Contract sprayers and larger farms treat small, steep or wet fields where a tractor can't go. They need a battery-powered crop-spraying hexacopter drone that one crew carries to the field, fills by hand and flies all day on exchanged batteries. It works outdoors, in rain, dust and its own mist of pesticide and liquid fertiliser, and lands on stubble.

The crew packs it for the road each evening and sets it up again each morning, by hand and without tools. It must not be possible to set it up with a rotor turning the wrong way. Leftover liquid must be easy to drain.

It uses the battery packs that these crews already own and charge: 22.2 V, 16 Ah, 190 × 75 × 65 mm, 1.9 kg each.

The maker is a small shop for moulded plastics and machined metal. It can't lay up composites.

| Target or limit | Value |
|---|---|
| Yearly volume | 150 |
| Liquid carried | 22.5 L (22.5 kg) |
| Mass without liquid, with batteries | 24 kg at most |
| Flight time per charge, tank emptying on the way | 18 min |
| Supply voltage | 44.4 V |
| Full thrust | at least 1.4 × take-off weight |
| Distance between opposite rotor shafts | 1600 mm |
| Distance between outer nozzles | 2800 mm |
| Spray rate at 3 bar | at least 2 L/min |
| Hard landing, tank full | 700 N up on any one foot |
| Clearance over the ground | at least 130 mm |
| Floor space on the road, not counting parts that come off | 2.0 × 0.8 m |

# The design

**What the rotors must lift**

Rotor shafts on a 1600 mm circle stand 800 mm apart, so a 762 mm propeller leaves 38 mm between tips. My mass estimate is 27.6 kg empty, or 50.1 kg full. Hover then takes 50.1 × 9.81 / (6 × cos 6°) = 82 N a rotor. I size arms and drives for 128 N.

Mean power over a flight is about 4.0 kW, or 1.2 kWh in 18 minutes. Three packs hold 1.07 kWh, which is too little. Four hold 1.42 kWh, as two strings of two in series.

**Choices that set the layout**

| Question | Chosen | Rejected, and why |
|---|---|---|
| What carries the lift? | Bought carbon spars and an aluminium frame under thin plastic shells | Plastic arm shells alone: a 63 mm tube of 2 mm nylon (E about 2 GPa) bends about 12 mm at 128 N |
| How do the arms pack? | They pull out of sockets | Level folding: a side arm swung aft reaches 560 mm behind the middle; with 293 mm of nose that is 853 mm, over the 800 |
| How does the boom pack? | Two folds, 890 mm from the middle | Rigid: 2.9 m. Pulled apart: wet hoses opened every day |
| Where do the legs stand? | In dry tunnels through the tank | Outside it: the tank reaches radius 228, but the body's flat floor ends at 214 |
| What holds tank and legs? | Metal bearers between the ribs | The 2 mm floor: 700 N in mid-bay gives 35.7 N m, and a 60 mm strip (40 mm³) would see 890 MPa |

**From rotor to rotor through the frame**

The 42 × 40 mm spar has a section modulus of 1290 mm³. Where it leaves the root ring it sees 128 × 0.462 = 59 N m, or 46 MPa. At full thrust I expect the motor to rise under 4 mm.

A turned spigot fits two lands in a socket, about 37 mm apart. The inner one takes 128 × 503 / 37 = 1.7 kN, the outer one 1.9 kN. Two over-centre hooks pull the joint home over its O-ring and keep it there. A key pin takes the twist. On clockwise arms it sits 135° round the joint from its place on the others. At 180°, one kind of socket and spigot would serve both hands, but a wrong arm would fit upside down, with its thrust downward. At 135°, a wrong arm's 6 mm slot misses the pin by 45° upside down, which is 25 mm round the land, and by more the right way up. The arm stops about 8 mm out, before its contacts meet. Turned until slot and pin agree, it is stopped by the keyed plug, and its hooks miss their keepers.

Each socket is screwed to an 8 mm rib between a deck and a keel plate, 104 mm apart. They take about 128 × 614 / 104 = 750 N. The keel's 24 × 1.2 mm tie, less its 4.2 mm hole, sees 32 MPa.

Nylon swells and the spar doesn't. The pod's openings are therefore 4.5 mm longer inward and 1.5 mm outward, so the shell can move past motor and floor.

**Direct drive, and what limits it**

| Each rotor | Needed | Available |
|---|---|---|
| Torque, full hover | 2.8 N m | 3.0 N m rated |
| Torque, full thrust | 4.5 N m | 4.5 N m peak |
| Current at peak | 4.5 / 0.095 = 47 A | 80 A controller, 60 A fuse |
| Bearing thrust | 128 N | the lower 6901 takes it: about 360 N axially, a quarter of its static rating |

A gearbox would add mass and a wet seal, so the outrunner turns the propeller directly. The blades fold on shoulder screws between nylon washers.

**Hanging 22.5 kg and landing on it**

Five 7075 bearers with a 4 × 14 mm web span the 207 mm from rib to rib. In mid-bay, with pinned ends, 700 N gives 35.7 N m / 131 mm³ = 273 MPa, against a yield near 480. Their bosses and studs pass through the floor and meet the tank's sleeves and the legs' caps metal to metal.

The 36 mm leg tube, 1 mm thick, sees 700 × 0.1435 = 100 N m / 936 mm³ = 107 MPa, against about 240 for 6061. If the tunnel takes this moment on the leg's straight upright part alone, 95 mm long, that is about 1.1 kN at each end. That is a lot for polyethylene.

**Liquid to four nozzles**

A suction foot stands in a gutter at the middle of the tank's floor. Liquid passes filter, flow meter and tee to two pumps, one for each side. Four size 015 tips give 4 × 0.6 = 2.4 L/min at 3 bar; the pumps can give 3.0. The hoses have a slack loop outside each fold. Two crossed baffles damp the slosh.

**Materials and processes at 150 a year**

| Pieces | Material | Process, and what it asks |
|---|---|---|
| Body shell, arms | PA6, 2 mm | Rotomoulded shut; blended corners; openings routed, seats bored true |
| Tank | HDPE, 3 mm | Rotomoulded; cover, baffles and pads routed and welded on |
| Lid | ASA | Formed over a dome, trimmed level |
| Ribs, motor plates | 6061 | Laser-cut, tapped |
| Deck, keel, boom plate | 7075 | Laser-cut; flat |
| Tank bearers | 7075 | Milled in two set-ups |
| Sockets, spigots, motor bases, bells | 6061 | Turned, fits in one chucking, then milled |
| Motor shafts | Stainless 303 | Turned, ground |
| Legs | 6061 tube | Bent soft, then aged |
| Boom tubes | 7075 | Sawn, cross-drilled |
| Knuckles, collars, saddles | 6061 | Milled |
| Nozzle clamps, lid hinge, hook pads | PA12 | Sintered; no tools |

I buy spars, blades, stators, magnet rings, bearings, hooks, pumps, nozzles and electronic modules.

**Wires that part with the arms**

Each string runs through 150 A plugs to a heavy-copper board, where a 150 A fuse links its two packs. From there, fused pairs run to floating contacts in the six sockets, which mate as an arm slides home. Pump and sensor leads unplug at two sealed sockets in the tail. There is no stop button on board: the remote stops the motors, and unplugging the packs isolates them.

**Building and servicing**

1. Lay keel and bearers in the body; bond the sockets, the two kinds by turns, and screw them to their ribs.
2. Fit board, modules, lid hinge and deck.
3. Weld and leak-test the tank; add legs, sleeves, caps and pumps.
4. Fit the boom, then bolt the tank to the bearers from below; strap in the packs and fit the lid.
5. Build the motors and arms; the hook screws clock each spigot before its glue sets.

With the packs out, a window in the deck gives access to the fuses. Blades are changed from above.

**Check against the brief**

| Target | Verdict |
|---|---|
| 22.5 L | To be tested: about 22.6 L, so hardly any air space |
| 24 kg empty | Missed: about 27.6 kg, the price of metal and plain plastics. Question to the buyer: is 27.6 kg acceptable, or should I work out what bought composite shells would save, at a higher price? They can't save the whole 3.6 kg excess: the plastic body, arms and lid, about 1.4 m² at 2.3 kg/m², weigh only 3.2 kg. For 24 kg, metal parts must get lighter too |
| 18 min | To be tested: needs 84 % of the packs' energy, which leaves less than the customary 20 % reserve; a lower mass must close the gap |
| 44.4 V, owned packs | Met for voltage: 2 × 22.2 V. Open: the packs need this drone's 150 A plugs. Question to the buyer: may their plugs be changed, and can they give 145 A? |
| Thrust 1.4 × weight | To be tested: 6 × 128 × cos 6° / 491 = 1.55 |
| Shafts 1600 mm | Met: 1599 mm at the blades |
| Nozzles 2800 mm | Met: 2 × 1400 mm |
| 2 L/min | To be tested: 2.4 L/min by tip size |
| 700 N on a foot | To be tested: bearers and legs hold by the sums above, but ribs, leg caps and the tank's tunnels aren't proven. Their stresses must be worked out first; tunnels that are too weak need thicker walls |
| 130 mm clearance | Met: 148 mm, under the filter bowl |
| 2.0 × 0.8 m | Met by size: 1.79 m over the knuckles, 0.68 m deep; the folded hose has 100 mm a side to bend in, to be tested |
| No tools | Met: hooks and pull pins |
| Carried and filled by hand | To be tested: about 14 kg each for two people; the filler is at the tail |
| No wrong rotor | Met by shape: a wrong arm's key slot is 135° off the pin the right way up, and 180 − 135 = 45° off upside down; the cost is a second kind of socket and spigot |
| Drainable | Met for the tank: drain cap in the gutter. Open for pumps and hoses, which keep a little: they need drain points unless a trial shows that they can be pumped empty |
| Rain, dust and spray | To be tested: lid, arm joints and tail sockets have seals, but the motors are open to the mist |
| 150 a year | The processes suit it; shop hours not costed |

Known weak spots:
- Hover with a full tank leaves 7 % of rated motor torque. The windings' heat on a hot day must be worked out.
- At full thrust a string carries about 145 A through 150 A plugs. How long plugs and fuses bear this has to be settled with their makers.
- The arm's first bending mode is estimated at 28 Hz. The rotors pass it on run-up; their lowest speed in flight must be set clear of it.
- The body has two small vents and no forced cooling. A heat balance of packs and board must show whether it needs more.
- About 0.5 L stays in the tank at 8° nose-down, still to be measured.

Open points, which the model that follows doesn't yet include:
- Lighter shells and metal parts: release waits for the buyer's answer on the empty mass.
- Protection from fertiliser: stainless hose unions for the brass ones, which ammonium attacks; sealed motor bearings and coated windings.

design.py (build123d, millimetres) builds the pieces and their assembly, and ends with product, the parts list, where each made piece names the folder of its shop programs. Its other words: bodies: what moves as one, the first standing still; joins: how the copies of a body hold; joints: a tree, each at 0 in the pose drawn; stops: copies that meet at the end of a range; followers: pushed along until they touch; cables: drawn only; order: each copy with the way it comes from, and how far; show: about six seconds of the product at work; carries: the load of its use; yearly: how many are made in a year; spec: the ratings, loads, sizes and flows of such a product; drives: what moves each axis; tools: tool points with their payload; balances: it walks, flies, swims or balances. Part 1 of 4:

FILE: design.py
"""Crop-spraying hexacopter: 1600 mm wheelbase, 22.5 L tank, 2800 mm boom. The nose is toward -y."""
import functools
import math

from build123d import *


# ---------------------------------------------------------------- sizes
WALL = 2
BOND = 0.1                                   # bond line and slip
FLOOR_Z, RIM_Z, WAIST_Z = 340, 502, 423      # body: underside, hatch rim, widest line
BODY_R, BODY_BULGE, BODY_EDGE = 254, 112, 7
STUB_BLEND, STUB_LENGTH = 45, 110
HATCH_R = 195
INSIDE_Z = FLOOR_Z + WALL
LID_A, LID_B, LID_CENTRE_Z, LID_WALL = 250, 155, 430, 2.2
SEAL_R, SEAL_T, SEAL_SQUEEZE = (208, 219), 6, 2.2      # soft foam
LID_Z = RIM_Z + SEAL_T - SEAL_SQUEEZE
LID_PIVOT, LID_OPEN = (0, -226, 480), 100    # swan-neck hinge inside the nose
NECK_R, NECK_W, NECK_FLANGE, NECK_WEB, NECK_HUB, EAR_W, HINGE_PIN = (40, 56), 36, 3.5, 6, 5.5, 5.4, (5, 6)       # an I-section of 130 N/mm holds the nose down on the seal
STAY_EYE = (-150, 100, 522)                  # a cord from here to a wall post holds the open lid
LID_HOOK_AT, LID_HOOK_SLOPE, HOOK_SCREW_LENGTH = (0, 223, 504), 44, 13
LIGHT_D, TAIL_SOCKET_D, TAIL_SOCKET_ANGLES, TAIL_SOCKET_DIP = 20, 16, (82, 98), 22    # in the tail
TAIL_LEADS = [(0, -2.5, 0, 4), (0, 2.5, 0, 3), (1, -3, 0, 4), (1, 2, 2.2, 3), (1, 2, -2.2, 3)]       # socket, x, y, diameter
TAIL_ELBOW = (18, 20)                        # reach and height of the angled plugs, which lead off sideways, clear of the filler
BODY_VENT_D, BODY_VENT_ANGLES, BODY_VENT_DIP = 20, (30, 150), 30       # static ports for the barometer, and a way out for the packs' gas

# Arms: x runs outward from the seam, z along the rotor shaft
ARMS, SEAM_R, SEAM_Z, DIHEDRAL, SEAM_GAP = 6, 316, 427, 6, 0.2
ARM_LENGTH = 495                             # seam to rotor shaft
ROOT_D, ROOT_LENGTH, WRIST_D, WRIST_X, FLARE_D, FLARE_X = 76, 36, 51, 400, 69, 438
POD_D, POD_H, POD_BULGE, POD_EDGE, POD_BLEND = 130, 76, 85, 6, 8
POD_ROOF_HOLE, POD_FLOOR_HOLE = 76, 92
POD_GROWTH = (4.5, 1.5)                      # the pod's openings are this much longer, inward and outward, as the shell swells and shrinks along its spar
DRAIN_X, DRAIN_D = 39, 3.4                   # under the root, at the arm's lowest point
SLEEVE_BORE = 72.6                           # bored in stub and root, true to the moulded outside
SLEEVE_D = SLEEVE_BORE - 2 * BOND
LAND_D, TIP_D, PLUG_PLAY = 64, 57, 0.08
SOCKET_LENGTH, SOCKET_BOND, SOCKET_TAIL_D, SOCKET_END, SOCKET_SCREW_Z = 74, 32, 60, 4, 21
SPIGOT_LENGTH, SPIGOT_BOND, SPIGOT_BORE, SPIGOT_MOUTH = 56, 34, 54, 69
SPAR_D, SPAR_WALL, SPAR_X = 42, 1, (-55, 477)         # a carbon tube from the spigot's tip to the motor, which full thrust lifts by under 4 mm
BULKHEAD_T, BULKHEAD_FLANGE, BULKHEAD_LUG, SPAR_RING_T, SPAR_RING_X = 10, 2, (6, 3), 6, 27
PLUG_X = -SPIGOT_LENGTH - BULKHEAD_FLANGE
RING_X, RING_GROOVE, RING_ROOT_D = -2, 2.1, 61.6      # O-ring 61 x 1.5
KEY_X, KEY_D, KEY_LENGTH, KEY_SLOT_Y, CW_KEY_TURN = -10, 6, 6, 29.6, 45
PLUG_OVAL, RECEPTACLE_OVAL, MATING_PLAY, MATING_LEAD = (34, 14), (40, 20), 0.5, 1.5
HOOK_HOLES, KEEPER_HOLES, HOOK_HOLE_D, HOOK_SHEET = (17, 24), (-20, -27), 3.1, 1
HOOK_PIVOT, LEVER_TOP, LEVER_END, CATCH_X, HOOK_OPEN = (10, 0, 6.3), 9.3, 45, 36, 80
LOOP_PIVOT, LOOP_BAR_X, LOOP_WIRE, LOOP_DRAW, LOOP_SLACK, LOOP_UP = (28, 0, 3.8), -8, 1.6, 0.4, 53, 90
LOOP_BOW, LOOP_BEND = (10, 4), 1.5 * LOOP_WIRE        # run and rise of the loop's bowed sides
CATCH_T, CATCH_WINDOW = 0.25, 1.5            # a spring leaf; its window in the lever stops it before it takes a set
BUMPER_X = 54

# Motors
MOTOR_D, STATOR_D, STATOR_BORE, STATOR_Z, SLOTS, POLES, AIR_GAP = 88, 80, 52, (5.5, 25.5), 24, 28, 0.5
RING_Z, RING_BORE, RING_PILOT = (3, 27.5), 85, 1.5
BASE_D, BASE_BOSS_D, BASE_FLANGE_T, BASE_PILOT, WELL_Z, TOWER_D, VENTS, VENT_R, VENT_D = 86, 54, 2.2, (29.8, 3), 4, 28, 8, 33.5, 9
SHAFT_D, SHAFT_PRESS, SHAFT_HEAD = 12, 0.03, (15, 3)
JOURNAL_D = SHAFT_D + 0.005                  # k5
BEARING_D, BEARING_W, BEARING_Z = 24, 6, (-4, 17)     # 6901
BEARING_SEAT_D = (BEARING_D - 0.01, BEARING_D + 0.02)       # M7 below; H7 above, where the outer ring slides in, and retaining compound sets while its spring holds the preload
PRELOAD_GAP, SPACER_D, SHAFT_SHORT, RETAINER = 1.5, 15, 0.3, (15, 2)
BELL_Z, BELL_TOP, BELL_BOSS_D, BELL_BOSS_TOP = 29, 31.5, 34, 34
FOOT_PCD, HUB_PCD = 40, 23
PLATE_D, PLATE_T, PILLAR_AT, PILLAR_LENGTH, POD_FLOOR_T = 90, 4, (22, 28.5), 68, 1
FOOT_DEPTH = 1.6                             # the roof is faced to this, and lies between the motor's flange and the plate
PLATE_Z = -FOOT_DEPTH - PLATE_T
POD_FLOOR_Z = PLATE_Z - PILLAR_LENGTH
MOUNT_LENGTH, MOUNT_WALL, MOUNT_W, MOUNT_HOLES, MOUNT_TAP = 20, 2.2, 33, (11, 25), (9.5, 11)
MOUNT_X = SPAR_X[1] - ARM_LENGTH - MOUNT_LENGTH / 2
ESC = (35, 76, 18)

# Propellers
PROP_D, PIVOT_R, PIVOT_D, ROOT_T, ROOT_W, WASHER_T = 762, 30, 6.1, 8, 22, 1
BLADE_PIN = (6, 16)                          # a shoulder, not a thread, bears the blade's 2.6 kN; it ends inside the cap, so the nut sets the friction
BLADE_HEAD, HEAD_SLOT = (10, 4), 2           # a slot under the yoke holds the bolt's hexagon head
YOKE_T, CAP_T, HUB_END_R, HUB_WAIST, BLOCK, BLOCK_R = 5.5, 3, 12, 19, (37, 30), 8
FORK_GAP = ROOT_T + 2 * WASHER_T
HUB_SCREW_Z, HUB_PILOT_D = 9.5, SHAFT_HEAD[0] + 0.06
BLADE_Z = BELL_BOSS_TOP + YOKE_T + FORK_GAP / 2
BLADE_FOLD = 94
# radius, chord, pitch angle, thickness, height of the section's middle
BLADE_ROWS = [(48, 20, 0, 7.4, 0), (57, 22, 4, 7.6, 0), (70, 40, 17, 7.8, -2.5), (90, 66, 24, 7.5, -7), (125, 72, 20, 6.6, -6.5),
              (165, 68, 16, 5.8, -5.5), (215, 59, 12, 4.8, -5), (280, 46, 9, 3.6, -6), (335, 33, 7.5, 2.6, -7.5), (368, 21, 7, 1.8, -8.5), (PROP_D / 2, 8, 6.5, 1, -9)]
ROTOR_TURN = (10, -56, -120, -27, 112, 68)

TANK_CLOCK, TANK_WALL = -10, 3
TANK_BOTTOM, TANK_TOP, TANK_WAIST, TANK_R, TANK_BULGE, TANK_KNUCKLE, TANK_EDGE = 176, 335, 285, 228, 205, 46, 5
FLUTES, FLUTE_R, FLUTE_W, FLUTE_TOP = (30, 150, 210, 270, 330), 188, 36, 324
TANK_SCREW_R, SLEEVE_HOLE_D, SLEEVE_SHANK_D, SLEEVE_HEAD_D = 200, 12, 11, 18
SLEEVE_END = FLUTE_TOP                       # the screws draw up to 3 N m on the sleeves, and only nip the tank
TANK_HATCH_R, COVER_R, COVER_T, BREATHER_AT, BREATHER_D = 138, 148, 3, (40, 0), 8
SPOUT_W, SPOUT_Y, SPOUT_Z = 100, (-42, 338), (167, 329)        # filler tower at the tail; its foot runs on as a gutter past the middle of the floor
FILLER_Y, FILLER_D, OUTLET_Z, OUTLET_D, TANK_DRAIN_D = 302, 50, 186, 18, 18
BAFFLE_T, BAFFLE_LENGTH, BAFFLE_H = 2, 270, 154
LEG_D, LEG_WALL, LEG_SPLAY, FOOT_R, PAD_T = 36, 1, 35, 315, 2
LEG_R, LEG_BEND, LEG_TOP, TUNNEL_PLAY, LEG_CAP_D = 171.5, 108, 334, 0.3, 42       # the legs turn upright into dry tunnels through the tank
LEG_CAP_W, LEG_CAP_T, LEG_EYE_WALL, LEG_EYE_SLOT = 20, FLOOR_Z - TANK_TOP, 5, (2, SLEEVE_HEAD_D + 0.3)       # each cap's eye lies round the nearest sleeve, so that the leg can't swivel
LEG_NUT_BOND, LEG_NUT_WEB, LEG_NUT_BORE = 14, 7, 31
KNEE_Z = (FOOT_R - LEG_R) / math.tan(math.radians(LEG_SPLAY))
PUMP_Z, PUMP_FOOT_Y, PUMP_HOLES, PUMP_PAD, PUMP_PORT_Y, PUMP_AXIS = 280, 284, (44, 60), (60, 76, 8), 76, 30
PUMP_X, PUMP_FOOT_T = SPOUT_W / 2 + PUMP_PAD[2], 2.5
LEVEL_AT, LEVEL_SENSOR = (75, 50), (28, 12)                   # under the floor near its middle, where a lean changes the level least
SENSOR_HOLES, SENSOR_LUG = 37, (9, 2.5)                       # two lugs screw it to its ring
RADAR_Y, RADAR_Z, BRACKET_T, BRACKET_BEND, BRACKET_SIZE, RADAR_HOLES, BRACKET_HOLES = 280, 204, 2, 2, (62, 50, 32), (20, 50), (40, 22)

BOOM_Y, BOOM_D, BOOM_WALL, CENTRE_D, CENTRE_WALL = 248, 20, 1, 22, 0.9
BOOM_Z = FLOOR_Z + CENTRE_D / 2
SPRAY_SPAN, BOOM_END, FOLD_X, CENTRE_END, COLLAR_X, INNER_START = 2800, 1434, 890, 392, 345, 195
NOZZLE_X = (SPRAY_SPAN / 6, SPRAY_SPAN / 2)
KNUCKLE_AF, KNUCKLE_LENGTH, KNUCKLE_FLANGE, KNUCKLE_FLOOR, KNUCKLE_CHAMFER = 25, 40, 18.5, 8, 5
LUG_Y, LUG_R, FOLD_PIN_D, CROSS_BOLT_X, RELIEF_R = 18.5, 5.5, 5, 22.5, 3.2
STOW_X = 9.5                                 # these holes meet when the tip is folded, and take the same pin
PINCH_AT, PINCH_W, PINCH_EAR, SLIT = (36, 16), 9.2, (8, 19.5), (2, 14)
COLLAR_D, COLLAR_W = 27, 20
SADDLE_X, SADDLE_W, SADDLE_HOLE, SADDLE_FOOT, SADDLE_GAP = 215, 20, 21, 5, 0.4
BOOM_PLATE_T, BOOM_NUT_R, BOOM_NUT_ANGLES = 4, 202, (52, 74, 106, 128)
CLAMP_DROP, CLAMP_SCREW_Z, PORT_Z, PORT_X, NOZZLE_SEAT, VALVE_AT, VALVE_DIP = 19, (17, 14), -27, 28, -88, -38, 35
CLAMP_HALF, LEAD_IN = (10.5, 19), 0.5
UNION_LENGTH, HOSE_D, SUCTION_D = 36, 8, 12
NOZZLE_LUG, NOZZLE_SCREW_Z = (10, 4, 8), -14.5       # a flat lug on a cross screw lines the nozzle up with the boom
INSERT = (4, 5, 8)                           # knurled heat-set insert: thread, outside, length

# Each socket is screwed to a rib; the deck takes the ribs' push and the keel their pull, 750 N each at full thrust
RIB_T, RIB_START, RIB_FOOT, RIB_FILLET, RIB_HEEL = 8, 96, (164, 192), 5, 17
RIB_WINDOWS = [[(104, 441), (174, 441), (174, 351)], [(182, 351), (230, 388), (182, 436)], [(186, 441), (221, 441), (221, 406)]]
DECK_R, DECK_Z, DECK_T, DECK_SCREW_R, DECK_WINDOW, DECK_FLAT = 190, 447, 1.5, (103, 178), (124, 94), 163
DECK_HOLE_R, DECK_HOLE_D = 145, 36
DECK_TOP = DECK_Z + DECK_T
KEEL_R, KEEL_W, KEEL_T, KEEL_SCREW_R, KEEL_Z = 84, 24, 1.2, (170, 186), INSIDE_Z + 2 * BOND
KEEL_TOP = KEEL_Z + KEEL_T
POST_R, POST_W, POST_T, POST_ANGLES = 199, 40, 3, (30, 150, 210, 330)
BOOM_NUT_PILOT = 6
# Five bearers from rib to rib carry the tank and stand on the legs' caps, metal on metal through the floor; polyurethane sealant shuts its holes round them
BEARER_R, BEARER_H, BEARER_W, BEARER_EYE_D, BEARER_FLARE, BEARER_FILLET, BEARER_ROOT = 207, 14, (4, 3), 11, 40, 4.5, 1.5
BEARER_BOSS, BEARER_STUD_D, BEARER_STUD_Y, BEARER_RELIEF, FLOOR_PLAY = (11, 10), 5, (-58, 12.5), (20, 1.5), 0.5
BEARER_TOP, BEARER_LAP = KEEL_Z + BEARER_H, BEARER_H / 2
BOARD_R, BOARD_T, BOARD_POST, BOARD_HOLE_R, BOARD_HOLE_ANGLES = 76, 2.5, (4.2, 10), 77, (30, 150, 210, 330)
BOARD_Z = KEEL_Z + BOARD_POST[1]
BOARD_PLUG_Y, BOARD_SIGNAL_Y, TERMINAL_X, TERMINAL_Y = 12, -14, (-35, -15, 15, 35), (8, 24)
THROTTLE_AT, AUX_X, AUX_Y = (0, -58), 38, (-10, -5)       # flight controller's header; the fused outlets' plus and minus
PACK, PACK_Y, STRAP_Y, STRAP_W, STRAP_T = (65, 190, 75), -10, (-62, 62), 20, 1.2
PAIR_X = PACK[0] + STRAP_T + 0.3             # the packs are strapped down in two pairs
PACK_PAD = (2 * PACK[0] - 10, 10, 5)         # a rubber strip under each strap keeps the packs from sliding, and off the deck's screws
PACK_Z = DECK_TOP + PACK_PAD[2]
PACK_X = [s * PAIR_X + t * PACK[0] / 2 for s in (-1, 1) for t in (-1, 1)]
INLET_X, INLET_Y, INLET, INLET_HOLES = (-39, -13, 13, 39), 122, (17, 34), 46       # panel sockets with 8 mm contacts
MAST_AT, MAST_H, MAST_HOLES, MAST_BORE, LEAD_HOLE_D = (0, -139), 77, 24, 8, 11
RADIO_AT, RADIO_LEAD = (-156, -40), (-148, -80)
CONTROLLER, CONTROLLER_R, FOAM_T = (62, 44, 18), 136, 3
MODULE_R, MODULE_Z, MODULE_PAD = 146, INSIDE_Z + FOAM_T, (24, 38)

UP = (Align.CENTER, Align.CENTER, Align.MIN)
DOWN = (Align.CENTER, Align.CENTER, Align.MAX)
ONWARD = (Align.MIN, Align.CENTER, Align.CENTER)
CUT = Mode.SUBTRACT


def sin(a):
    return math.sin(math.radians(a))


def cos(a):
    return math.cos(math.radians(a))


def polar(r, a):
    return r * cos(a), r * sin(a)


def outline(points, plane=Plane.XZ):
    """A closed outline through points, as a sketch."""
    with BuildSketch(plane) as sketch:
        with BuildLine():
            Polyline(*points, close=True)
        make_face()
    return sketch.sketch


def corners(builder, *points):
    """The sketch's corners nearest to these points."""
    return [builder.vertices().sort_by_distance(p)[0] for p in points]


def arm_place(k):
    return Rot(0, 0, 360 / ARMS * k) * Pos(SEAM_R, 0, SEAM_Z) * Rot(0, -DIHEDRAL, 0)


def wall_place(angle, dip):
    """On the body's side, z pointing out of it; dip is the angle below its widest line."""
    return Rot(0, 0, angle) * Pos(BODY_R - BODY_BULGE, 0, WAIST_Z) * Rot(0, 90 + dip, 0) * Pos(0, 0, BODY_BULGE)


def leg_place(angle):
    """At the foot, z pointing up the leg; in the tank's frame."""
    return Rot(0, 0, angle) * Pos(FOOT_R - PAD_T * sin(LEG_SPLAY) / cos(LEG_SPLAY), 0, PAD_T) * Rot(0, -LEG_SPLAY, 0)


LID_HOOK = Location(Plane(LID_HOOK_AT, x_dir=(0, sin(LID_HOOK_SLOPE), -cos(LID_HOOK_SLOPE)), z_dir=(0, cos(LID_HOOK_SLOPE), sin(LID_HOOK_SLOPE))))
HOOK_SIDES = [Rot(a, 0, 0) * Pos(0, 0, ROOT_D / 2) for a in (0, 180)]
TAIL_HOLES = [(wall_place(90, 0), LIGHT_D)] + [(wall_place(a, TAIL_SOCKET_DIP), TAIL_SOCKET_D) for a in TAIL_SOCKET_ANGLES]
TAIL_HOLES += [(wall_place(a, BODY_VENT_DIP), BODY_VENT_D) for a in BODY_VENT_ANGLES]
LEG_ANGLES = [45 + 90 * k for k in range(4)]
LEG_TO_SLEEVE = [Vector(polar(TANK_SCREW_R, min((f - a for f in FLUTES), key=abs))) - Vector(LEG_R, 0) for a in LEG_ANGLES]
LEG_SCREWS = [(s * (LEG_CAP_D - LEG_CAP_W) / 2, 0) for s in (1, -1)]
TANK_SCREWS = [polar(TANK_SCREW_R, a + TANK_CLOCK) for a in FLUTES]
BOOM_SCREWS = [polar(BOOM_NUT_R, a) for a in BOOM_NUT_ANGLES]
SADDLE_SCREWS = [(s * SADDLE_X, BOOM_Y + t * SADDLE_HOLE) for s in (1, -1) for t in (1, -1)]
DECK_SCREWS = [polar(r, 360 / ARMS * k) for k in range(ARMS) for r in DECK_SCREW_R]
KEEL_SCREWS = [polar(r, 360 / ARMS * k) for k in range(ARMS) for r in KEEL_SCREW_R]
BEARER_X, BEARER_END = polar(BEARER_R, 180 / ARMS)
BEARER_SCREWS = [polar(BEARER_R, 360 / ARMS * k) for k in range(ARMS)]
BEARER_STUDS = [tuple(Vector(BEARER_X, y).rotate(Axis.Z, a))[:2] for a in FLUTES for y in BEARER_STUD_Y]
FLOOR_HOLES = [(TANK_SCREWS, BEARER_BOSS[0] + 2 * FLOOR_PLAY), (BEARER_STUDS, BEARER_STUD_D + 2 * FLOOR_PLAY), (BOOM_SCREWS, BOOM_NUT_PILOT + 2 * BOND), (KEEL_SCREWS + BEARER_SCREWS, 9)]
BOARD_HOLES = [polar(BOARD_HOLE_R, a) for a in BOARD_HOLE_ANGLES]
INLET_SCREWS = [(x, INLET_Y + s * INLET_HOLES / 2) for x in INLET_X for s in (1, -1)]
MAST_SCREWS = [(MAST_AT[0] + s * MAST_HOLES / 2, MAST_AT[1]) for s in (1, -1)]
FOOT_HOLES = [polar(FOOT_PCD / 2, 45 + 90 * i) for i in range(4)]
HUB_HOLES = [polar(HUB_PCD / 2, 45 + 90 * i) for i in range(4)]
PILLARS = [(s * PILLAR_AT[0], t * PILLAR_AT[1]) for s in (1, -1) for t in (1, -1)]
MOUNT_SCREWS = [(MOUNT_X + s * MOUNT_HOLES[0] / 2, t * MOUNT_HOLES[1] / 2) for s in (1, -1) for t in (1, -1)]
PUMP_SCREWS = [(s * PUMP_HOLES[0] / 2, t * PUMP_HOLES[1] / 2) for s in (1, -1) for t in (1, -1)]


# ---------------------------------------------------------------- shells
@functools.cache
def body_form(inset, over):
    """The body's skin, set in by inset; the stubs run on past the seam by over."""
    with BuildPart() as form:
        with BuildSketch(Plane.YZ) as side:
            with Locations((BODY_R - BODY_BULGE, WAIST_Z)):
                Circle(BODY_BULGE - inset)
                Rectangle(BODY_R - BODY_BULGE, 2 * BODY_BULGE, align=(Align.MAX, Align.CENTER))
            with Locations((0, FLOOR_Z + inset)):
                Rectangle(2 * BODY_R, RIM_Z - FLOOR_Z - 2 * inset, align=Align.MIN, mode=Mode.INTERSECT)
            fillet([v for v in side.vertices() if v.X > 1], BODY_EDGE - inset)
        revolve(axis=Axis.Z)
        with Locations(*[arm_place(k) * Rot(0, -90, 0) * Pos(0, 0, -over) for k in range(ARMS)]):
            Cylinder(ROOT_D / 2 - inset, STUB_LENGTH + over, align=UP)
        fillet(form.edges().filter_by(GeomType.BSPLINE), STUB_BLEND + inset)
    return form.part


def make_body_shell():
    with BuildPart() as shell:
        add(body_form(0, -SEAM_GAP))
        add(body_form(WALL, 1), mode=CUT)
        with Locations((0, 0, RIM_Z)):
            Cylinder(HATCH_R, 4 * WALL, mode=CUT)
        with Locations(*[arm_place(k) * Rot(0, -90, 0) for k in range(ARMS)]):
            Cylinder(SLEEVE_BORE / 2, SOCKET_BOND, align=UP, mode=CUT)
        for spots, d in FLOOR_HOLES:
            with Locations(*[(*p, FLOOR_Z) for p in spots]):
                Cylinder(d / 2, 3 * WALL, mode=CUT)
        with Locations(*[arm_place(k) * side * Pos(x, 0, 0) for k in range(ARMS) for side in HOOK_SIDES for x in KEEPER_HOLES]):
            Cylinder(3.4 / 2, 3 * WALL, mode=CUT)
        with Locations(*[LID_HOOK * Pos(x, 0, 0) for x in HOOK_HOLES]):
            Cylinder(2.3 / 2, 10, align=DOWN, mode=CUT)
        for place, d in TAIL_HOLES:
            with Locations(place):
                Cylinder(d / 2, 4 * WALL, mode=CUT)
    return shell.part


@functools.cache
def arm_form(inset, over):
    """The skin of arm and pod, set in by inset; the root runs on past the seam by over."""
    with BuildPart() as form:
        with BuildSketch() as tube:
            with BuildLine():
                Polyline((-over, 0), (-over, ROOT_D / 2 - inset), (ROOT_LENGTH, ROOT_D / 2 - inset), (WRIST_X, WRIST_D / 2 - inset),
                         (FLARE_X, FLARE_D / 2 - inset), (ARM_LENGTH - 15, FLARE_D / 2 - inset), (ARM_LENGTH - 15, 0), close=True)
            make_face()
            fillet(corners(tube, (WRIST_X, WRIST_D / 2)), 120 + inset)
            fillet(corners(tube, (FLARE_X, FLARE_D / 2)), 40 - inset)
        revolve(axis=Axis.X)
        with BuildSketch(Plane.XZ) as pod:
            with Locations((ARM_LENGTH + POD_D / 2 - POD_BULGE, 0)):
                Circle(POD_BULGE - inset)
            with Locations((ARM_LENGTH, 0)):
                Rectangle(POD_D, POD_H - 2 * inset, align=(Align.MIN, Align.CENTER), mode=Mode.INTERSECT)
            fillet([v for v in pod.vertices() if v.X > ARM_LENGTH + 1], POD_EDGE - inset)
        revolve(axis=Axis((ARM_LENGTH, 0, 0), (0, 0, 1)))
        fillet(form.edges().filter_by(GeomType.BSPLINE), POD_BLEND + inset)
    return form.part


POD_SLOT_X = (ARM_LENGTH - POD_GROWTH[0], ARM_LENGTH + POD_GROWTH[1])


def make_arm():
    with BuildPart() as arm:
        add(arm_form(0, -SEAM_GAP))
        add(arm_form(WALL, 1), mode=CUT)
        # The roof's opening, the motor plate's seat under it, and the floor's opening
        for z, width, depth in ((POD_H / 2, POD_ROOF_HOLE, 2 * WALL), (POD_H / 2 - FOOT_DEPTH, PLATE_D + 2 * BOND, WALL), (2 * WALL - POD_H / 2, POD_FLOOR_HOLE, 2 * WALL)):
            with BuildSketch(Plane.XY.offset(z)):
                with Locations((sum(POD_SLOT_X) / 2, 0)):
                    SlotCenterToCenter(sum(POD_GROWTH), width)
            extrude(amount=-depth, mode=CUT)
        with Locations(Rot(0, 90, 0)):
            Cylinder(SLEEVE_BORE / 2, SPIGOT_BOND, align=UP, mode=CUT)
        with Locations(*[(x, 0, 0) for x in HOOK_HOLES]):
            Cylinder(HOOK_HOLE_D / 2, ROOT_D + 2, mode=CUT)
        with Locations((DRAIN_X, 0, 0)):
            Cylinder(DRAIN_D / 2, ROOT_D, align=DOWN, mode=CUT)
    return arm.part


@functools.cache
def lid_form(inset, bottom=LID_Z):
    """The dome, set in by inset, down to the height bottom."""
    with BuildPart() as form:
        with BuildSketch(Plane.XZ):
            with Locations((0, LID_CENTRE_Z)):
                Ellipse(LID_A - inset, LID_B - inset)
            with Locations((0, bottom)):
                Rectangle(LID_A + 1, LID_CENTRE_Z + LID_B - inset - bottom - 0.02, align=Align.MIN, mode=Mode.INTERSECT)
        revolve(axis=Axis.Z)
    return form.part


def make_lid():
    with BuildPart() as lid:
        add(lid_form(0))
        add(lid_form(LID_WALL, LID_Z - 1), mode=CUT)
        with Locations(*[LID_HOOK * Pos(x, 0, 0) for x in KEEPER_HOLES]):
            Cylinder(2.3 / 2, 10, align=DOWN, mode=CUT)
    return lid.part


def make_lid_seal():
    with BuildPart() as seal:
        with BuildSketch():
            Circle(SEAL_R[1])
            Circle(SEAL_R[0], mode=CUT)
        extrude(amount=SEAL_T)
    return seal.part


def make_lid_hinge_arm():
    """A swan neck that reaches round the hatch rim; its spoke would meet the rim just past the stay's reach."""
    _, y, z = LID_PIVOT
    half = (NECK_R[1] - NECK_R[0]) / 2
    rim = (-math.sqrt(HATCH_R ** 2 - (NECK_W / 2) ** 2) - y, RIM_Z - WALL - z)
    spoke = math.degrees(math.atan2(rim[1], rim[0]) - math.asin(half / math.hypot(*rim))) - LID_OPEN
    with BuildPart() as pad:
        add(lid_form(LID_WALL + BOND, LID_Z + 6))
        add(lid_form(LID_WALL + 4, LID_Z), mode=CUT)
        with Locations((0, y + NECK_R[1] + 2, LID_Z)):
            Box(NECK_W + 16, 40, 60, align=(Align.CENTER, Align.MAX, Align.MIN), mode=Mode.INTERSECT)
    along_spoke = Pos(y, z) * Rot(0, 0, spoke) * Pos(0, -half)
    with BuildPart() as neck:
        with BuildSketch(Plane.YZ):
            with Locations((y, z)):
                Circle(NECK_R[1])
                Circle(NECK_R[0], mode=CUT)
            with Locations(along_spoke):
                Rectangle(4 * NECK_R[1], 2 * NECK_R[1], align=(Align.CENTER, Align.MAX), mode=CUT)
        extrude(amount=NECK_W / 2, both=True)
        add(lid_form(LID_WALL + 1.5, LID_CENTRE_Z - 10), mode=Mode.INTERSECT)
        with BuildSketch(Plane.YZ):
            with Locations(along_spoke):
                Polygon((0, half - NECK_HUB), (2 * half, 0), (NECK_R[1] - 1, 0), (NECK_R[1] - 1, 2 * half), (2 * half, 2 * half), (0, half + NECK_HUB), align=None)
            with Locations((y, z)):
                Circle(NECK_HUB)
                Circle(INSERT[1] / 2, mode=CUT)
        extrude(amount=NECK_W / 2, both=True)
        with BuildSketch(Plane.YZ.offset(NECK_WEB / 2), Plane.YZ.offset(-NECK_W / 2)):
            with Locations((y, z)):
                SlotArc(Edge.make_circle(sum(NECK_R) / 2, start_angle=spoke + 18, end_angle=28), 2 * (half - NECK_FLANGE))
            with Locations(Pos(y, z) * Rot(0, 0, spoke) * Pos(NECK_R[1] / 2 + 3, 0)):
                SlotOverall(NECK_R[0] - 2, 2 * (half - NECK_FLANGE))
        extrude(amount=(NECK_W - NECK_WEB) / 2, mode=CUT)
        add(pad.part)
    return neck.part


def make_lid_hinge_bracket():
    _, y, z = LID_PIVOT
    half = NECK_W / 2 + 0.4
    with BuildPart() as bracket:
        with BuildSketch(Plane.YZ):
            with Locations((BODY_BULGE - BODY_R, WAIST_Z)):
                Circle(BODY_BULGE - WALL - BOND)
            with Locations((y + 7, z - 30)):
                Rectangle(50, 44, align=(Align.MAX, Align.MIN), mode=Mode.INTERSECT)
        revolve(axis=Axis.Z)
        with Locations((0, y + 7, z)):
            Box(2 * (half + EAR_W), 50, 80, align=(Align.CENTER, Align.MAX, Align.CENTER), mode=Mode.INTERSECT)
        with BuildSketch(Plane.YZ):
            with Locations((BODY_BULGE - BODY_R + 0.6, WAIST_Z)):
                Circle(BODY_BULGE - WALL - 2)
        extrude(amount=half, both=True, mode=CUT)
        with Locations(Pos(LID_PIVOT) * Rot(0, 90, 0)):
            Cylinder(HINGE_PIN[0] / 2 + 0.2, 2 * NECK_W, mode=CUT)
    return bracket.part


def hook_seat(shell, holes, span):
    """A pad that gives the lid's hook a flat seat on a curved shell."""
    with BuildPart() as seat:
        with BuildSketch(Plane(LID_HOOK)):
            with Locations((sum(span) / 2, 0)):
                RectangleRounded(span[1] - span[0], 14, 3)
            with Locations(*[(x, 0) for x in holes]):
                Circle(2.3 / 2, mode=CUT)
        extrude(amount=-12)
        add(shell, mode=CUT)
    return seat.part


def make_hook_seat():
    return hook_seat(body_form(0, -SEAM_GAP), HOOK_HOLES, (5, CATCH_X + 1))


def make_keeper_seat():
    return hook_seat(lid_form(-1.5 * BOND, LID_CENTRE_Z + 20), KEEPER_HOLES, (-32, -6))


def hook_backing(inside, holes):
    # Bonded behind the shell; it takes the rest of the tapping screws' thread and covers their tips
    with BuildPart() as backing:
        with BuildSketch(Plane(LID_HOOK)):
            with Locations((sum(holes) / 2, 0)):
                RectangleRounded(abs(holes[1] - holes[0]) + 9, 20, 3)
        extrude(amount=-HOOK_SCREW_LENGTH - 1)
        add(inside.moved(Location(Plane(LID_HOOK).z_dir * -1.5 * BOND)), mode=Mode.INTERSECT)
        with Locations(*[LID_HOOK * Pos(x, 0, 0) for x in holes]):
            Cylinder(2.3 / 2, HOOK_SCREW_LENGTH - 0.3, align=DOWN, mode=CUT)
    return backing.part


def make_hook_backing():
    return hook_backing(body_form(WALL, 1), HOOK_HOLES)


def make_keeper_backing():
    return hook_backing(lid_form(LID_WALL, LID_CENTRE_Z + 20), KEEPER_HOLES)


def make_stay_eye():
    with BuildPart() as pad:
        add(lid_form(LID_WALL + 1.5 * BOND))
        add(lid_form(LID_WALL + 3, LID_Z - 1), mode=CUT)
        with Locations(STAY_EYE):
            Cylinder(17, 80, mode=Mode.INTERSECT)
    with BuildPart() as eye:
        with BuildSketch(Plane(STAY_EYE, x_dir=(0, 1, 0), z_dir=(1, 0, 0))):
            Circle(6)
            Rectangle(12, 30, align=(Align.CENTER, Align.MIN))
            Circle(2, mode=CUT)
        extrude(amount=3, both=True)
        add(lid_form(LID_WALL + 1.5, LID_CENTRE_Z - 10), mode=Mode.INTERSECT)
        add(pad.part)
    return eye.part


@functools.cache
def flute_form(inset):
    """The room of one screw flute, along +x."""
    with BuildPart() as flute:
        with BuildSketch(Plane.XY.offset(TANK_BOTTOM - 16)):
            with Locations((FLUTE_R + 40, 0)):
                RectangleRounded(80 + 2 * inset, FLUTE_W + 2 * inset, 14 + inset)
        extrude(amount=FLUTE_TOP - TANK_BOTTOM + 16 + inset)
        fillet(flute.edges().group_by(Axis.Z)[-1], 2 + inset)
    return flute.part


@functools.cache
def tunnel_form(inset):
    """The room of one leg, along +x: it fits over the knee, and is open straight down."""
    r, slope = LEG_D / 2 + inset, sin(LEG_SPLAY) / cos(LEG_SPLAY)
    low, high, inner = TANK_BOTTOM - 16, TANK_TOP + 10, LEG_R - r - TUNNEL_PLAY
    knee = (LEG_R + r, KNEE_Z + r * sin(LEG_SPLAY / 2) / cos(LEG_SPLAY / 2))
    with BuildPart() as tunnel:
        with BuildSketch(Plane.XZ) as side:
            Polygon((inner, low), (knee[0] + (knee[1] - low) * slope, low), knee, (knee[0], high), (inner, high), align=None)
            fillet(corners(side, knee), LEG_BEND - r)
        extrude(amount=r + TUNNEL_PLAY, both=True)
        fillet([e for e in tunnel.edges() if e.bounding_box().size.Z > 1], r - 2)
    return tunnel.part


@functools.cache
def tank_form(inset, fluted=True):
    """The tank's skin, set in by inset."""
    with BuildPart() as spout:
        with BuildSketch(Plane.XY.offset(SPOUT_Z[0] + inset)):
            with Locations((0, sum(SPOUT_Y) / 2)):
                RectangleRounded(SPOUT_W - 2 * inset, SPOUT_Y[1] - SPOUT_Y[0] - 2 * inset, 22 - inset)
        extrude(amount=SPOUT_Z[1] - SPOUT_Z[0] - 2 * inset)
        fillet(spout.edges().group_by(Axis.Z)[-1], 6 - inset)
        fillet(spout.edges().group_by(Axis.Z)[0], 5 - inset)
    with BuildPart() as form:
        with BuildSketch(Plane.YZ) as side:
            with Locations((TANK_BULGE - TANK_R, TANK_WAIST)):
                Circle(TANK_BULGE - inset)
            with Locations((0, TANK_BOTTOM + inset)):
                Rectangle(2 * TANK_R, TANK_TOP - TANK_BOTTOM - 2 * inset, align=(Align.MAX, Align.MIN), mode=Mode.INTERSECT)
            fillet(corners(side, (-TANK_R, TANK_BOTTOM)), TANK_KNUCKLE - inset)
            fillet(corners(side, (-TANK_R, TANK_TOP)), TANK_EDGE - inset)
        revolve(axis=Axis.Z)
        add(spout.part)
        fillet(form.edges(Select.NEW), 3 + inset)
        if fluted:
            add([flute_form(inset).rotate(Axis.Z, a) for a in FLUTES], mode=CUT)
        if inset:
            fillet(form.edges(Select.NEW), 1.4)
        add([tunnel_form(inset).rotate(Axis.Z, a) for a in LEG_ANGLES], mode=CUT)
        if inset:
            fillet(form.edges(Select.NEW), 1.4)
        with Locations(*[(*polar(TANK_SCREW_R, a), FLUTE_TOP - 1) for a in FLUTES]):
            Cylinder(SLEEVE_HOLE_D / 2 + inset, 14, align=UP, mode=CUT)       # moulded through, so that the sleeves stay dry
    return form.part


def make_tank():
    with BuildPart() as tank:
        add(tank_form(0))
        add(tank_form(TANK_WALL), mode=CUT)
        with Locations((0, 0, TANK_TOP)):
            Cylinder(TANK_HATCH_R, 3 * TANK_WALL, mode=CUT)
        for z, d in zip(SPOUT_Z, (TANK_DRAIN_D, FILLER_D)):
            with Locations((0, FILLER_Y, z)):
                Cylinder(d / 2, 3 * TANK_WALL, mode=CUT)
        with Locations(Pos(0, SPOUT_Y[1], OUTLET_Z) * Rot(90, 0, 0)):
            Cylinder(OUTLET_D / 2, 3 * TANK_WALL, mode=CUT)
    return tank.part


def make_tank_cover():
    with BuildPart() as cover:
        with BuildSketch():
            Circle(COVER_R)
            with Locations(BREATHER_AT):
                Circle(BREATHER_D / 2, mode=CUT)
        extrude(amount=COVER_T)
    return cover.part


def baffle(lap_from_top):
    """Half of a cross that hangs from the cover and reaches from tunnel to tunnel."""
    with BuildPart() as plate:
        with BuildSketch() as sketch:
            Rectangle(BAFFLE_LENGTH, BAFFLE_H, align=(Align.CENTER, Align.MIN))
            chamfer(sketch.vertices().group_by(Axis.Y)[0], 18)
            with Locations((0, BAFFLE_H * lap_from_top)):
                SlotCenterToCenter(BAFFLE_H, BAFFLE_T + 0.4, rotation=90, mode=CUT)
            Circle(24, mode=CUT)       # over the suction foot
            with Locations((0, BAFFLE_H)), GridLocations(140, 0, 2, 1):
                Circle(12, mode=CUT)       # air notches
            with Locations((0, BAFFLE_H / 2)), GridLocations(140, 0, 2, 1):
                Circle(20, mode=CUT)
        extrude(amount=BAFFLE_T)
    return plate.part


def make_lower_baffle():
    return baffle(True)


def make_upper_baffle():
    return baffle(False)


LEG_SPARE = 14       # bent this much longer, then cut level


def make_leg():
    """Along +x in the tank's frame."""
    foot = (leg_place(0) * Pos(0, 0, -LEG_SPARE)).position
    with BuildPart() as leg:
        with BuildLine():
            FilletPolyline((LEG_R, 0, LEG_TOP), (LEG_R, 0, KNEE_Z), foot, radius=LEG_BEND)
        with BuildSketch(Plane((LEG_R, 0, LEG_TOP))):
            Circle(LEG_D / 2)
            Circle(LEG_D / 2 - LEG_WALL, mode=CUT)
        sweep()
        split(bisect_by=Plane.XY.offset(PAD_T), keep=Keep.TOP)
    return leg.part


LEG_NUT_R, LEG_NUT_TOP = LEG_D / 2 - LEG_WALL - 1.5 * BOND, TANK_TOP - LEG_TOP
LEG_NUT_SIDE = [(LEG_NUT_R - LEAD_IN, -LEG_NUT_BOND), (LEG_NUT_R, LEAD_IN - LEG_NUT_BOND), (LEG_NUT_R, 0), (LEG_D / 2 - 0.5, 0), (LEG_D / 2 - 0.5, LEG_NUT_TOP)]


def make_leg_nut():
    """Bonded in the leg's top; z = 0 is the leg's end."""
    floor = LEG_NUT_TOP - LEG_NUT_WEB
    with BuildPart() as nut:
        revolve(outline([*LEG_NUT_SIDE, (0, LEG_NUT_TOP), (0, floor), (LEG_NUT_BORE / 2, floor), (LEG_NUT_BORE / 2, -LEG_NUT_BOND)]), Axis.Z)
        with Locations(*LEG_SCREWS):
            Cylinder(4 / 2, 2 * LEG_NUT_WEB, mode=CUT)       # M4
    return nut.part


def make_leg_cap():
    """Screwed on the leg's top, it keeps the knee in the tunnel and the foot on its diagonal; a stud of the tank bearer stands on it."""
    reach, tail = LEG_TO_SLEEVE[0].length, LEG_SCREWS[1][0]
    with BuildPart() as cap:
        with BuildSketch() as sketch:
            with Locations(((reach + tail) / 2, 0)):
                SlotCenterToCenter(reach - tail, LEG_CAP_W)
            with Locations((reach, 0)):
                SlotCenterToCenter(LEG_EYE_SLOT[0], LEG_EYE_SLOT[1] + 2 * LEG_EYE_WALL)
                SlotCenterToCenter(*LEG_EYE_SLOT, mode=CUT)
            fillet(corners(sketch, *[(reach - LEG_CAP_W / 2, s * LEG_CAP_W / 2) for s in (1, -1)]), LEG_EYE_WALL)
        extrude(amount=LEG_CAP_T)
        with Locations(*[(*p, LEG_CAP_T) for p in LEG_SCREWS]):
            CounterSinkHole(4.2 / 2, 9 / 2, counter_sink_angle=90)
    return cap.part


def make_leg_plug():
    # Shuts a leg's foot, and gives the pad a whole face to bear on
    r, level = LEG_D / 2 - LEG_WALL - 1.5 * BOND, Vector(sin(LEG_SPLAY), 0, cos(LEG_SPLAY))
    with BuildPart() as hollow:
        Cylinder(r - 2, 2 * LEG_D)
        split(bisect_by=Plane(level * 3, z_dir=level), keep=Keep.TOP)
    with BuildPart() as plug:
        Cylinder(r, 40)
        chamfer(plug.edges().sort_by(Axis.Z)[-1], LEAD_IN)
        split(bisect_by=Plane((0, 0, 0), z_dir=level), keep=Keep.TOP)
        add(hollow.part, mode=CUT)
    return plug.part


def make_foot_pad():
    with BuildPart() as pad:
        with BuildSketch():
            Ellipse(LEG_D / 2 / cos(LEG_SPLAY), LEG_D / 2)
        extrude(amount=PAD_T)
    return pad.part


def make_tank_sleeve():
    """Stands in the ledge over a flute; its head spaces the tank off the body."""
    shank, head, r = TANK_TOP - SLEEVE_END, FLOOR_Z - TANK_TOP, SLEEVE_SHANK_D / 2
    with BuildPart() as sleeve:
        revolve(outline([(3.3, head), (SLEEVE_HEAD_D / 2, head), (SLEEVE_HEAD_D / 2, 0), (r, 0), (r, 0.5 - shank), (r - 0.5, -shank), (3.3, -shank)]), Axis.Z)
    return sleeve.part


# ---------------------------------------------------------------- inside the body
def on_rib(x, z):
    """A point of the first arm's frame, as radius and height."""
    p = (arm_place(0) * Pos(x, 0, z)).position
    return p.X, p.Z


RIB_TAP = {4: (8, 10), 5: (13.5, 15.5)}       # depth of the thread, and of the hole


def make_rib():
    """A truss between the socket's tail, the deck and the keel, with a heel for the tank bearers. It lies flat: x is the radius and y the height."""
    face, high, notch = -SOCKET_LENGTH, SOCKET_SCREW_Z + 6, RECEPTACLE_OVAL[1] / 2 + 3
    inside = [on_rib(face - 12, s * notch) for s in (-1, 1)]
    heel = [(BEARER_R - BEARER_EYE_D, BEARER_TOP), (BEARER_R + BEARER_EYE_D / 2, BEARER_TOP), (BEARER_R + BEARER_EYE_D, BEARER_TOP + RIB_HEEL)]
    with BuildPart() as rib:
        with BuildSketch() as sketch:
            Polygon((RIB_START, DECK_Z), (RIB_START, DECK_Z - 7), (RIB_FOOT[0], KEEL_TOP + 10), (RIB_FOOT[0], KEEL_TOP), (RIB_FOOT[1], KEEL_TOP), (RIB_FOOT[1], KEEL_TOP + 8),
                    on_rib(face, -high), on_rib(face, -notch), *inside, on_rib(face, notch), on_rib(face, high), (DECK_R, DECK_Z), align=None)
            fillet(corners(sketch, *inside), 2.5)
            Polygon(*heel, align=None)
            fillet(corners(sketch, heel[0], heel[-1]), RIB_FILLET)
            for points in RIB_WINDOWS:
                with BuildSketch(mode=CUT) as window:
                    Polygon(*points, align=None)
                    fillet(window.vertices(), RIB_FILLET)
        extrude(amount=RIB_T)
        for place, size in RIB_HOLES:
            with Locations(place):
                Cylinder(size / 2, RIB_TAP[size][0], align=DOWN, mode=CUT)
                Cylinder((size - {4: 0.7, 5: 0.8}[size]) / 2, RIB_TAP[size][1], align=DOWN, mode=CUT)
    return rib.part


RIB_HOLES = [(Pos(r, DECK_Z, RIB_T / 2) * Rot(-90, 0, 0), 4) for r in DECK_SCREW_R] + [(Pos(r, KEEL_TOP, RIB_T / 2) * Rot(90, 0, 0), 4) for r in KEEL_SCREW_R]
RIB_HOLES += [(Pos(*on_rib(-SOCKET_LENGTH, s * SOCKET_SCREW_Z), RIB_T / 2) * Rot(0, 0, DIHEDRAL) * Rot(0, 90, 0), 5) for s in (1, -1)]
RIB_HOLES += [(Pos(BEARER_R, BEARER_TOP, RIB_T / 2) * Rot(90, 0, 0), 4)]


def make_keel_plate():
    """Six ties from the ribs' feet to a ring under the board."""
    with BuildPart() as plate:
        with BuildSketch() as sketch:
            RegularPolygon(KEEL_R, ARMS, major_radius=False)
            with PolarLocations(KEEL_R, ARMS):
                Rectangle(RIB_FOOT[1] + 2 - KEEL_R, KEEL_W, align=(Align.MIN, Align.CENTER))
            RegularPolygon(KEEL_R - KEEL_W, ARMS, major_radius=False, mode=CUT)
            fillet(sketch.vertices(), 8)
            with Locations(*KEEL_SCREWS):
                Circle(4.2 / 2, mode=CUT)
            with Locations(*BOARD_HOLES):
                Circle(BOARD_POST[0] / 2, mode=CUT)
        extrude(amount=KEEL_T)
    return plate.part


BEARER_BOSS_AT, BEARER_STUD_AT = (TANK_SCREW_R * cos(TANK_CLOCK) - BEARER_X, TANK_SCREW_R * sin(TANK_CLOCK)), [(0, y) for y in BEARER_STUD_Y]
BEARER_STEP_X, BEARER_STEP_Y = BEARER_W[0] / 2 + BEARER_FILLET, BEARER_END - BEARER_EYE_D / 2 - BEARER_ROOT - 0.5
BEARER_DROP, BEARER_RELIEF_Y = KEEL_Z - FLOOR_Z, BOOM_NUT_R * sin(BOOM_NUT_ANGLES[0] - FLUTES[0])

def bearer_plan():
    (wide, narrow), (x, y) = BEARER_W, BEARER_BOSS_AT
    flank = [(wide / 2, -BEARER_END), (wide / 2, BEARER_STUD_Y[1]), (narrow / 2, BEARER_END)]
    with BuildSketch() as plan:
        Polygon(*flank, *[(-u, v) for u, v in flank[::-1]], align=None)
        with GridLocations(0, 2 * BEARER_END, 1, 2):
            Circle(BEARER_EYE_D / 2)
        with Locations(*BEARER_STUD_AT):
            Circle(BEARER_STUD_D / 2 + FLOOR_PLAY)
        fillet([v for v in plan.vertices() if abs(v.X) < BEARER_STUD_D / 2], BEARER_FLARE)
        with Locations(BEARER_BOSS_AT):
            Rectangle(x, wide, align=(Align.MAX, Align.CENTER))
            Circle(BEARER_BOSS[0] / 2 + FLOOR_PLAY)
        fillet(corners(plan, *[(u, y + s * wide / 2) for u in (wide / 2, x - BEARER_BOSS[0] / 2) for s in (1, -1)]), BEARER_FILLET)
        with GridLocations(0, 2 * BEARER_END, 1, 2):
            Circle(4.5 / 2, mode=CUT)
    return plan.sketch


def make_tank_bearer():
    """Along y, half-lapped with its neighbours under the ribs' heels; z = 0 is its underside. The boss takes a tank screw; a leg's cap lies under one stud or the other."""
    boss, thread_length = BEARER_BOSS
    with BuildPart() as bearer:
        extrude(bearer_plan(), BEARER_H)
        with BuildSketch():
            with Locations(*BEARER_STUD_AT):
                Circle(BEARER_STUD_D / 2)
            with Locations(BEARER_BOSS_AT):
                Circle(boss / 2)
        extrude(amount=-BEARER_DROP)
        # The laps, and room for the boom nuts' flanges
        with BuildSketch(Plane.YZ):
            with Locations((-BEARER_END, 0), (BEARER_END, BEARER_H)):
                RectangleRounded(2 * (BEARER_END - BEARER_STEP_Y), 2 * BEARER_LAP, BEARER_ROOT)
            with Locations((0, BEARER_RELIEF[1])), GridLocations(2 * BEARER_RELIEF_Y, 0, 2, 1):
                RectangleRounded(BEARER_RELIEF[0], BEARER_H, BEARER_ROOT, align=(Align.CENTER, Align.MAX))
        extrude(amount=BEARER_EYE_D, both=True, mode=CUT)
        with BuildSketch(Plane.XZ.offset(-BEARER_BOSS_AT[1])):
            with Locations((BEARER_STEP_X, thread_length - BEARER_DROP)):
                RectangleRounded(2 * boss, BEARER_H, BEARER_ROOT, align=Align.MIN)
        extrude(amount=boss, both=True, mode=CUT)
        with Locations(BEARER_BOSS_AT):
            Cylinder(6 / 2, 2 * BEARER_H, mode=CUT)       # M6
    return bearer.part


def make_deck():
    """With the packs out, its window lets a hand and a driver reach the board's studs and fuses."""
    with BuildPart() as deck:
        with BuildSketch() as sketch:
            Circle(DECK_R)
            with PolarLocations(DECK_FLAT, 5, -90, 300):
                Rectangle(DECK_R, 2 * DECK_R, align=(Align.MIN, Align.CENTER), mode=CUT)       # the front flat clears the lid's neck; the radio lies on the round side
            fillet(sketch.vertices(), 8)
            RectangleRounded(*DECK_WINDOW, 14, mode=CUT)
            with PolarLocations(DECK_HOLE_R, ARMS):
                Circle(DECK_HOLE_D / 2, mode=CUT)
            with GridLocations(200, 56, 2, 2):
                RectangleRounded(50, 26, 5, mode=CUT)
            with GridLocations(200, 176, 2, 2):
                SlotOverall(50, 9, mode=CUT)
            with Locations((0, -98)):
                RectangleRounded(81, 34, 5, mode=CUT)
            with Locations(*[(2 * s * PAIR_X, y) for s in (1, 0, -1) for y in STRAP_Y]):
                SlotOverall(STRAP_W + 6, 4, rotation=90, mode=CUT)
            with Locations(*[(x, INLET_Y) for x in INLET_X]):
                RectangleRounded(INLET[0] + 0.6, INLET[1] + 0.6, 2, mode=CUT)
            with Locations(MAST_AT, RADIO_LEAD):
                Circle(LEAD_HOLE_D / 2, mode=CUT)
            with Locations(*DECK_SCREWS):
                Circle(4.2 / 2, mode=CUT)
            with Locations(*INLET_SCREWS, *MAST_SCREWS):
                Circle(3.4 / 2, mode=CUT)
        extrude(amount=DECK_T)
    return deck.part


def make_wall_post():
    """A ladder between the floor and the hatch rim."""
    high = RIM_Z - WALL - INSIDE_Z - BOND
    with BuildPart() as post:
        with BuildSketch():
            Rectangle(POST_W, high, align=(Align.CENTER, Align.MIN))
            with Locations((0, high / 2)), GridLocations(0, 37, 1, 4):
                RectangleRounded(POST_W - 14, 29, 5, mode=CUT)
        extrude(amount=POST_T)
    return post.part


def make_distribution_board():
    with BuildPart() as board:
        with BuildSketch():
            RegularPolygon(BOARD_R, ARMS, major_radius=False, rotation=30)
            with Locations(*BOARD_HOLES):
                Circle(3.2 / 2, mode=CUT)
        extrude(amount=BOARD_T)
    return board.part


def stick_on_pad(length, width, thickness=FOAM_T):
    with BuildPart() as pad:
        with BuildSketch():
            RectangleRounded(length, width, 4)
        extrude(amount=thickness)
    return pad.part


def make_controller_pad():
    return stick_on_pad(CONTROLLER[0] - 4, CONTROLLER[1] - 4)


def make_module_pad():
    return stick_on_pad(*MODULE_PAD)


def make_battery_pad():
    return stick_on_pad(*PACK_PAD)


def make_satellite_mast():
    with BuildPart() as mast:
        with BuildSketch():
            SlotOverall(MAST_HOLES + 12, 16)
        extrude(amount=9)
        revolve(outline([(0, 9), (7, 9), (6, 16), (6, MAST_H - 12), (20, MAST_H - 2), (20, MAST_H), (0, MAST_H)]), Axis.Z)
        Cylinder(LEAD_HOLE_D / 2 - 2 * BOND, 2 * DECK_T, align=DOWN)       # lines the deck's hole
        Cylinder(MAST_BORE / 2, 2 * MAST_H, mode=CUT)
        with GridLocations(MAST_HOLES, 0, 2, 1):
            Cylinder(2.3 / 2, 9, align=UP, mode=CUT)
    return mast.part


def make_deck_grommet():
    """z = 0 is the deck's underside."""
    r, bore = LEAD_HOLE_D / 2, MAST_BORE / 2
    with BuildPart() as grommet:
        revolve(outline([(bore, -1.5), (r + 1.5, -1.5), (r + 1.5, 0), (r, 0), (r, DECK_T), (r + 1.5, DECK_T), (r + 1.5, DECK_T + 1.5), (bore, DECK_T + 1.5)]), Axis.Z)
    return grommet.part


# ---------------------------------------------------------------- arm plug
SOCKET_FLOOR = SOCKET_END - SOCKET_LENGTH
SOCKET_OUTSIDE = [(0, SLEEVE_D / 2), (-SOCKET_BOND, SLEEVE_D / 2), (-SOCKET_BOND, SLEEVE_D / 2 - 1.5), (-37, SOCKET_TAIL_D / 2), (0.5 - SOCKET_LENGTH, SOCKET_TAIL_D / 2), (-SOCKET_LENGTH, SOCKET_TAIL_D / 2 - 0.5)]
SOCKET_INSIDE = [(0, LAND_D / 2 + 0.5), (-1.4, LAND_D / 2), (-30, LAND_D / 2), (-34.5, TIP_D / 2), (SOCKET_FLOOR, TIP_D / 2)]
LAND_R, TIP_R = (LAND_D - PLUG_PLAY) / 2, (TIP_D - PLUG_PLAY) / 2
SPIGOT_OUTSIDE = [(-SPIGOT_LENGTH, TIP_R - 0.5), (1 - SPIGOT_LENGTH, TIP_R), (-15, TIP_R), (-15, LAND_R - 1), (-14, LAND_R), (0, LAND_R),
                  (0, SLEEVE_D / 2), (SPIGOT_BOND - 1, SLEEVE_D / 2), (SPIGOT_BOND, SLEEVE_D / 2 - 0.2)]
SPIGOT_INSIDE = [(SPIGOT_BOND, SPIGOT_MOUTH / 2), (SPAR_RING_X, SPIGOT_MOUTH / 2), (SPAR_RING_X, 32.5), (5, 32.5), (2, KEY_SLOT_Y - 1.2), (-13, KEY_SLOT_Y - 1.2), (-14, SPIGOT_BORE / 2), (-SPIGOT_LENGTH, SPIGOT_BORE / 2)]
KEY_SLOT_W = KEY_D + 0.1


def keyed_oval(width, height, grow=0):
    """Round at one end, square at the other, so that it goes in one way only."""
    with BuildSketch(Plane.YZ) as sketch:
        SlotOverall(width + 2 * grow, height + 2 * grow)
        with Locations((width / 4, 0)):
            RectangleRounded(width / 2 + 2 * grow, height + 2 * grow, 3 + grow)
    return sketch.sketch


def keyed_socket(turn):
    """The key pin lies on +y, or turn degrees round from there; for a clockwise arm, socket and spigot are also turned over."""
    with BuildPart() as socket:
        revolve(outline([*SOCKET_OUTSIDE, (-SOCKET_LENGTH, 0), (SOCKET_FLOOR, 0), *SOCKET_INSIDE[::-1]], Plane.XY), Axis.X)
        extrude(keyed_oval(*RECEPTACLE_OVAL, BOND), -SOCKET_LENGTH, mode=CUT)
        with Locations(*[Pos(SOCKET_FLOOR, 0, s * SOCKET_SCREW_Z) * Rot(0, 90, 0) for s in (1, -1)]):
            Cylinder(5.3 / 2, SOCKET_END, align=DOWN, mode=CUT)
        with Locations(*[(x, 0, 0) for x in KEEPER_HOLES]):
            Cylinder(3 / 2, ROOT_D, mode=CUT)       # M3
        with Locations(Pos(KEY_X, 0, 0) * Rot(turn - 90, 0, 0)):
            Cylinder((KEY_D - 0.02) / 2, ROOT_D, align=UP, mode=CUT)
    return socket.part


def make_ccw_socket():
    return keyed_socket(0)


def make_cw_socket():
    return keyed_socket(CW_KEY_TURN)


def keyed_spigot(turn):
    """Only the key slot turns; the lug that clocks the plug stays on +y."""
    with BuildPart() as spigot:
        revolve(outline(SPIGOT_OUTSIDE + SPIGOT_INSIDE, Plane.XY), Axis.X)
        revolve(outline([(RING_X, RING_ROOT_D / 2), (RING_X, LAND_D), (RING_X - RING_GROOVE, LAND_D), (RING_X - RING_GROOVE, RING_ROOT_D / 2)], Plane.XY), Axis.X, mode=CUT)
        with Locations(*[(x, 0, 0) for x in HOOK_HOLES]):
            Cylinder(3 / 2, ROOT_D, mode=CUT)       # M3
        with BuildSketch(Plane(Rot(turn + 90, 0, 0) * Pos(0, 0, -KEY_SLOT_Y))):
            with Locations((KEY_X - 4.5, 0)):
                SlotCenterToCenter(10, KEY_SLOT_W)
        extrude(amount=-8, mode=CUT)
        with BuildSketch(Plane.XZ):
            with Locations((-SPIGOT_LENGTH, 0)):
                SlotCenterToCenter(2 * BULKHEAD_LUG[1], BULKHEAD_LUG[0] + BOND)       # clocks the bulkhead, and so the plug
        extrude(amount=-TIP_D, mode=CUT)
    return spigot.part


def make_ccw_spigot():
    return keyed_spigot(0)


def make_cw_spigot():
    return keyed_spigot(CW_KEY_TURN)


def make_spar_bulkhead():
    """Shuts the spigot's tip, holds the spar's end, and carries the plug in a keyed window; x = 0 is its outer face."""
    flange, seat, r, floor = TIP_R - 0.3, SPIGOT_BORE / 2 - BOND, SPAR_D / 2 + BOND, SPAR_X[0] - PLUG_X
    with BuildPart() as bulkhead:
        revolve(outline([(0, 0), (0, flange), (BULKHEAD_FLANGE, flange), (BULKHEAD_FLANGE, seat), (BULKHEAD_T - LEAD_IN, seat), (BULKHEAD_T, seat - LEAD_IN), (BULKHEAD_T, 0)], Plane.XY), Axis.X)
        with Locations((BULKHEAD_FLANGE, flange - 0.3, 0)):
            Box(BULKHEAD_LUG[1], 3, BULKHEAD_LUG[0] + 1, align=(Align.MIN, Align.MAX, Align.CENTER))
        with BuildSketch(Plane.YZ.offset(BULKHEAD_FLANGE)):
            with Locations((flange, 0)), GridLocations(0, BULKHEAD_LUG[0] + 3.2, 1, 2):
                SlotCenterToCenter(4, 3.2)       # room for the cutter beside the lug
        extrude(amount=BULKHEAD_T, mode=CUT)
        add(tube_bore(2 * r, floor, BULKHEAD_T, blind=True), mode=CUT)
        extrude(keyed_oval(*PLUG_OVAL, BOND), floor, mode=CUT)
    return bulkhead.part


def make_spar_ring():
    """Holds the spar in the spigot's mouth, and shuts that against water."""
    with BuildPart() as ring:
        Cylinder(SPIGOT_MOUTH / 2 - BOND, SPAR_RING_T, align=UP)
        with Locations((0, 0, SPAR_RING_T)):
            CounterSinkHole(SPAR_D / 2 + BOND, SPAR_D / 2 + BOND + LEAD_IN, counter_sink_angle=90)
    return ring.part


def make_spar():
    return boom_tube(SPAR_D, SPAR_WALL, SPAR_X[1] - SPAR_X[0], ())


ARM_LEADS = ((4.5, 14), (4.5, 8), (2.5, -10))       # plus, minus and throttle: diameter and y


def make_spar_plug():
    """Keeps water out of the spar, and grips the leads; x = 0 is the spar's end."""
    with BuildPart() as plug:
        with BuildSketch(Plane.YZ):
            Circle(SPAR_D / 2 - SPAR_WALL + 0.2)
            for d, y in ARM_LEADS:
                with Locations((y, 0)):
                    Circle(d / 2, mode=CUT)
        extrude(amount=-5)
    return plug.part


def make_arm_plug():
    """x = 0 is the bulkhead's face."""
    with BuildPart() as plug:
        extrude(keyed_oval(*PLUG_OVAL, 3), -2)
        extrude(Pos(10, 0, 0) * keyed_oval(*PLUG_OVAL), -27.5)
        chamfer(plug.edges().group_by(Axis.X)[0], 1)
    return plug.part


def make_arm_receptacle():
    """x = 0 is the socket's floor. Its contacts float, and follow the plug's nose."""
    with BuildPart() as receptacle:
        extrude(keyed_oval(*RECEPTACLE_OVAL, 3), 2)
        extrude(keyed_oval(*RECEPTACLE_OVAL), -12)
        extrude(Pos(2, 0, 0) * keyed_oval(*PLUG_OVAL, MATING_PLAY), -8, mode=CUT)
        chamfer(receptacle.faces().sort_by(Axis.X)[-1].inner_wires()[0].edges(), MATING_LEAD)
    return receptacle.part
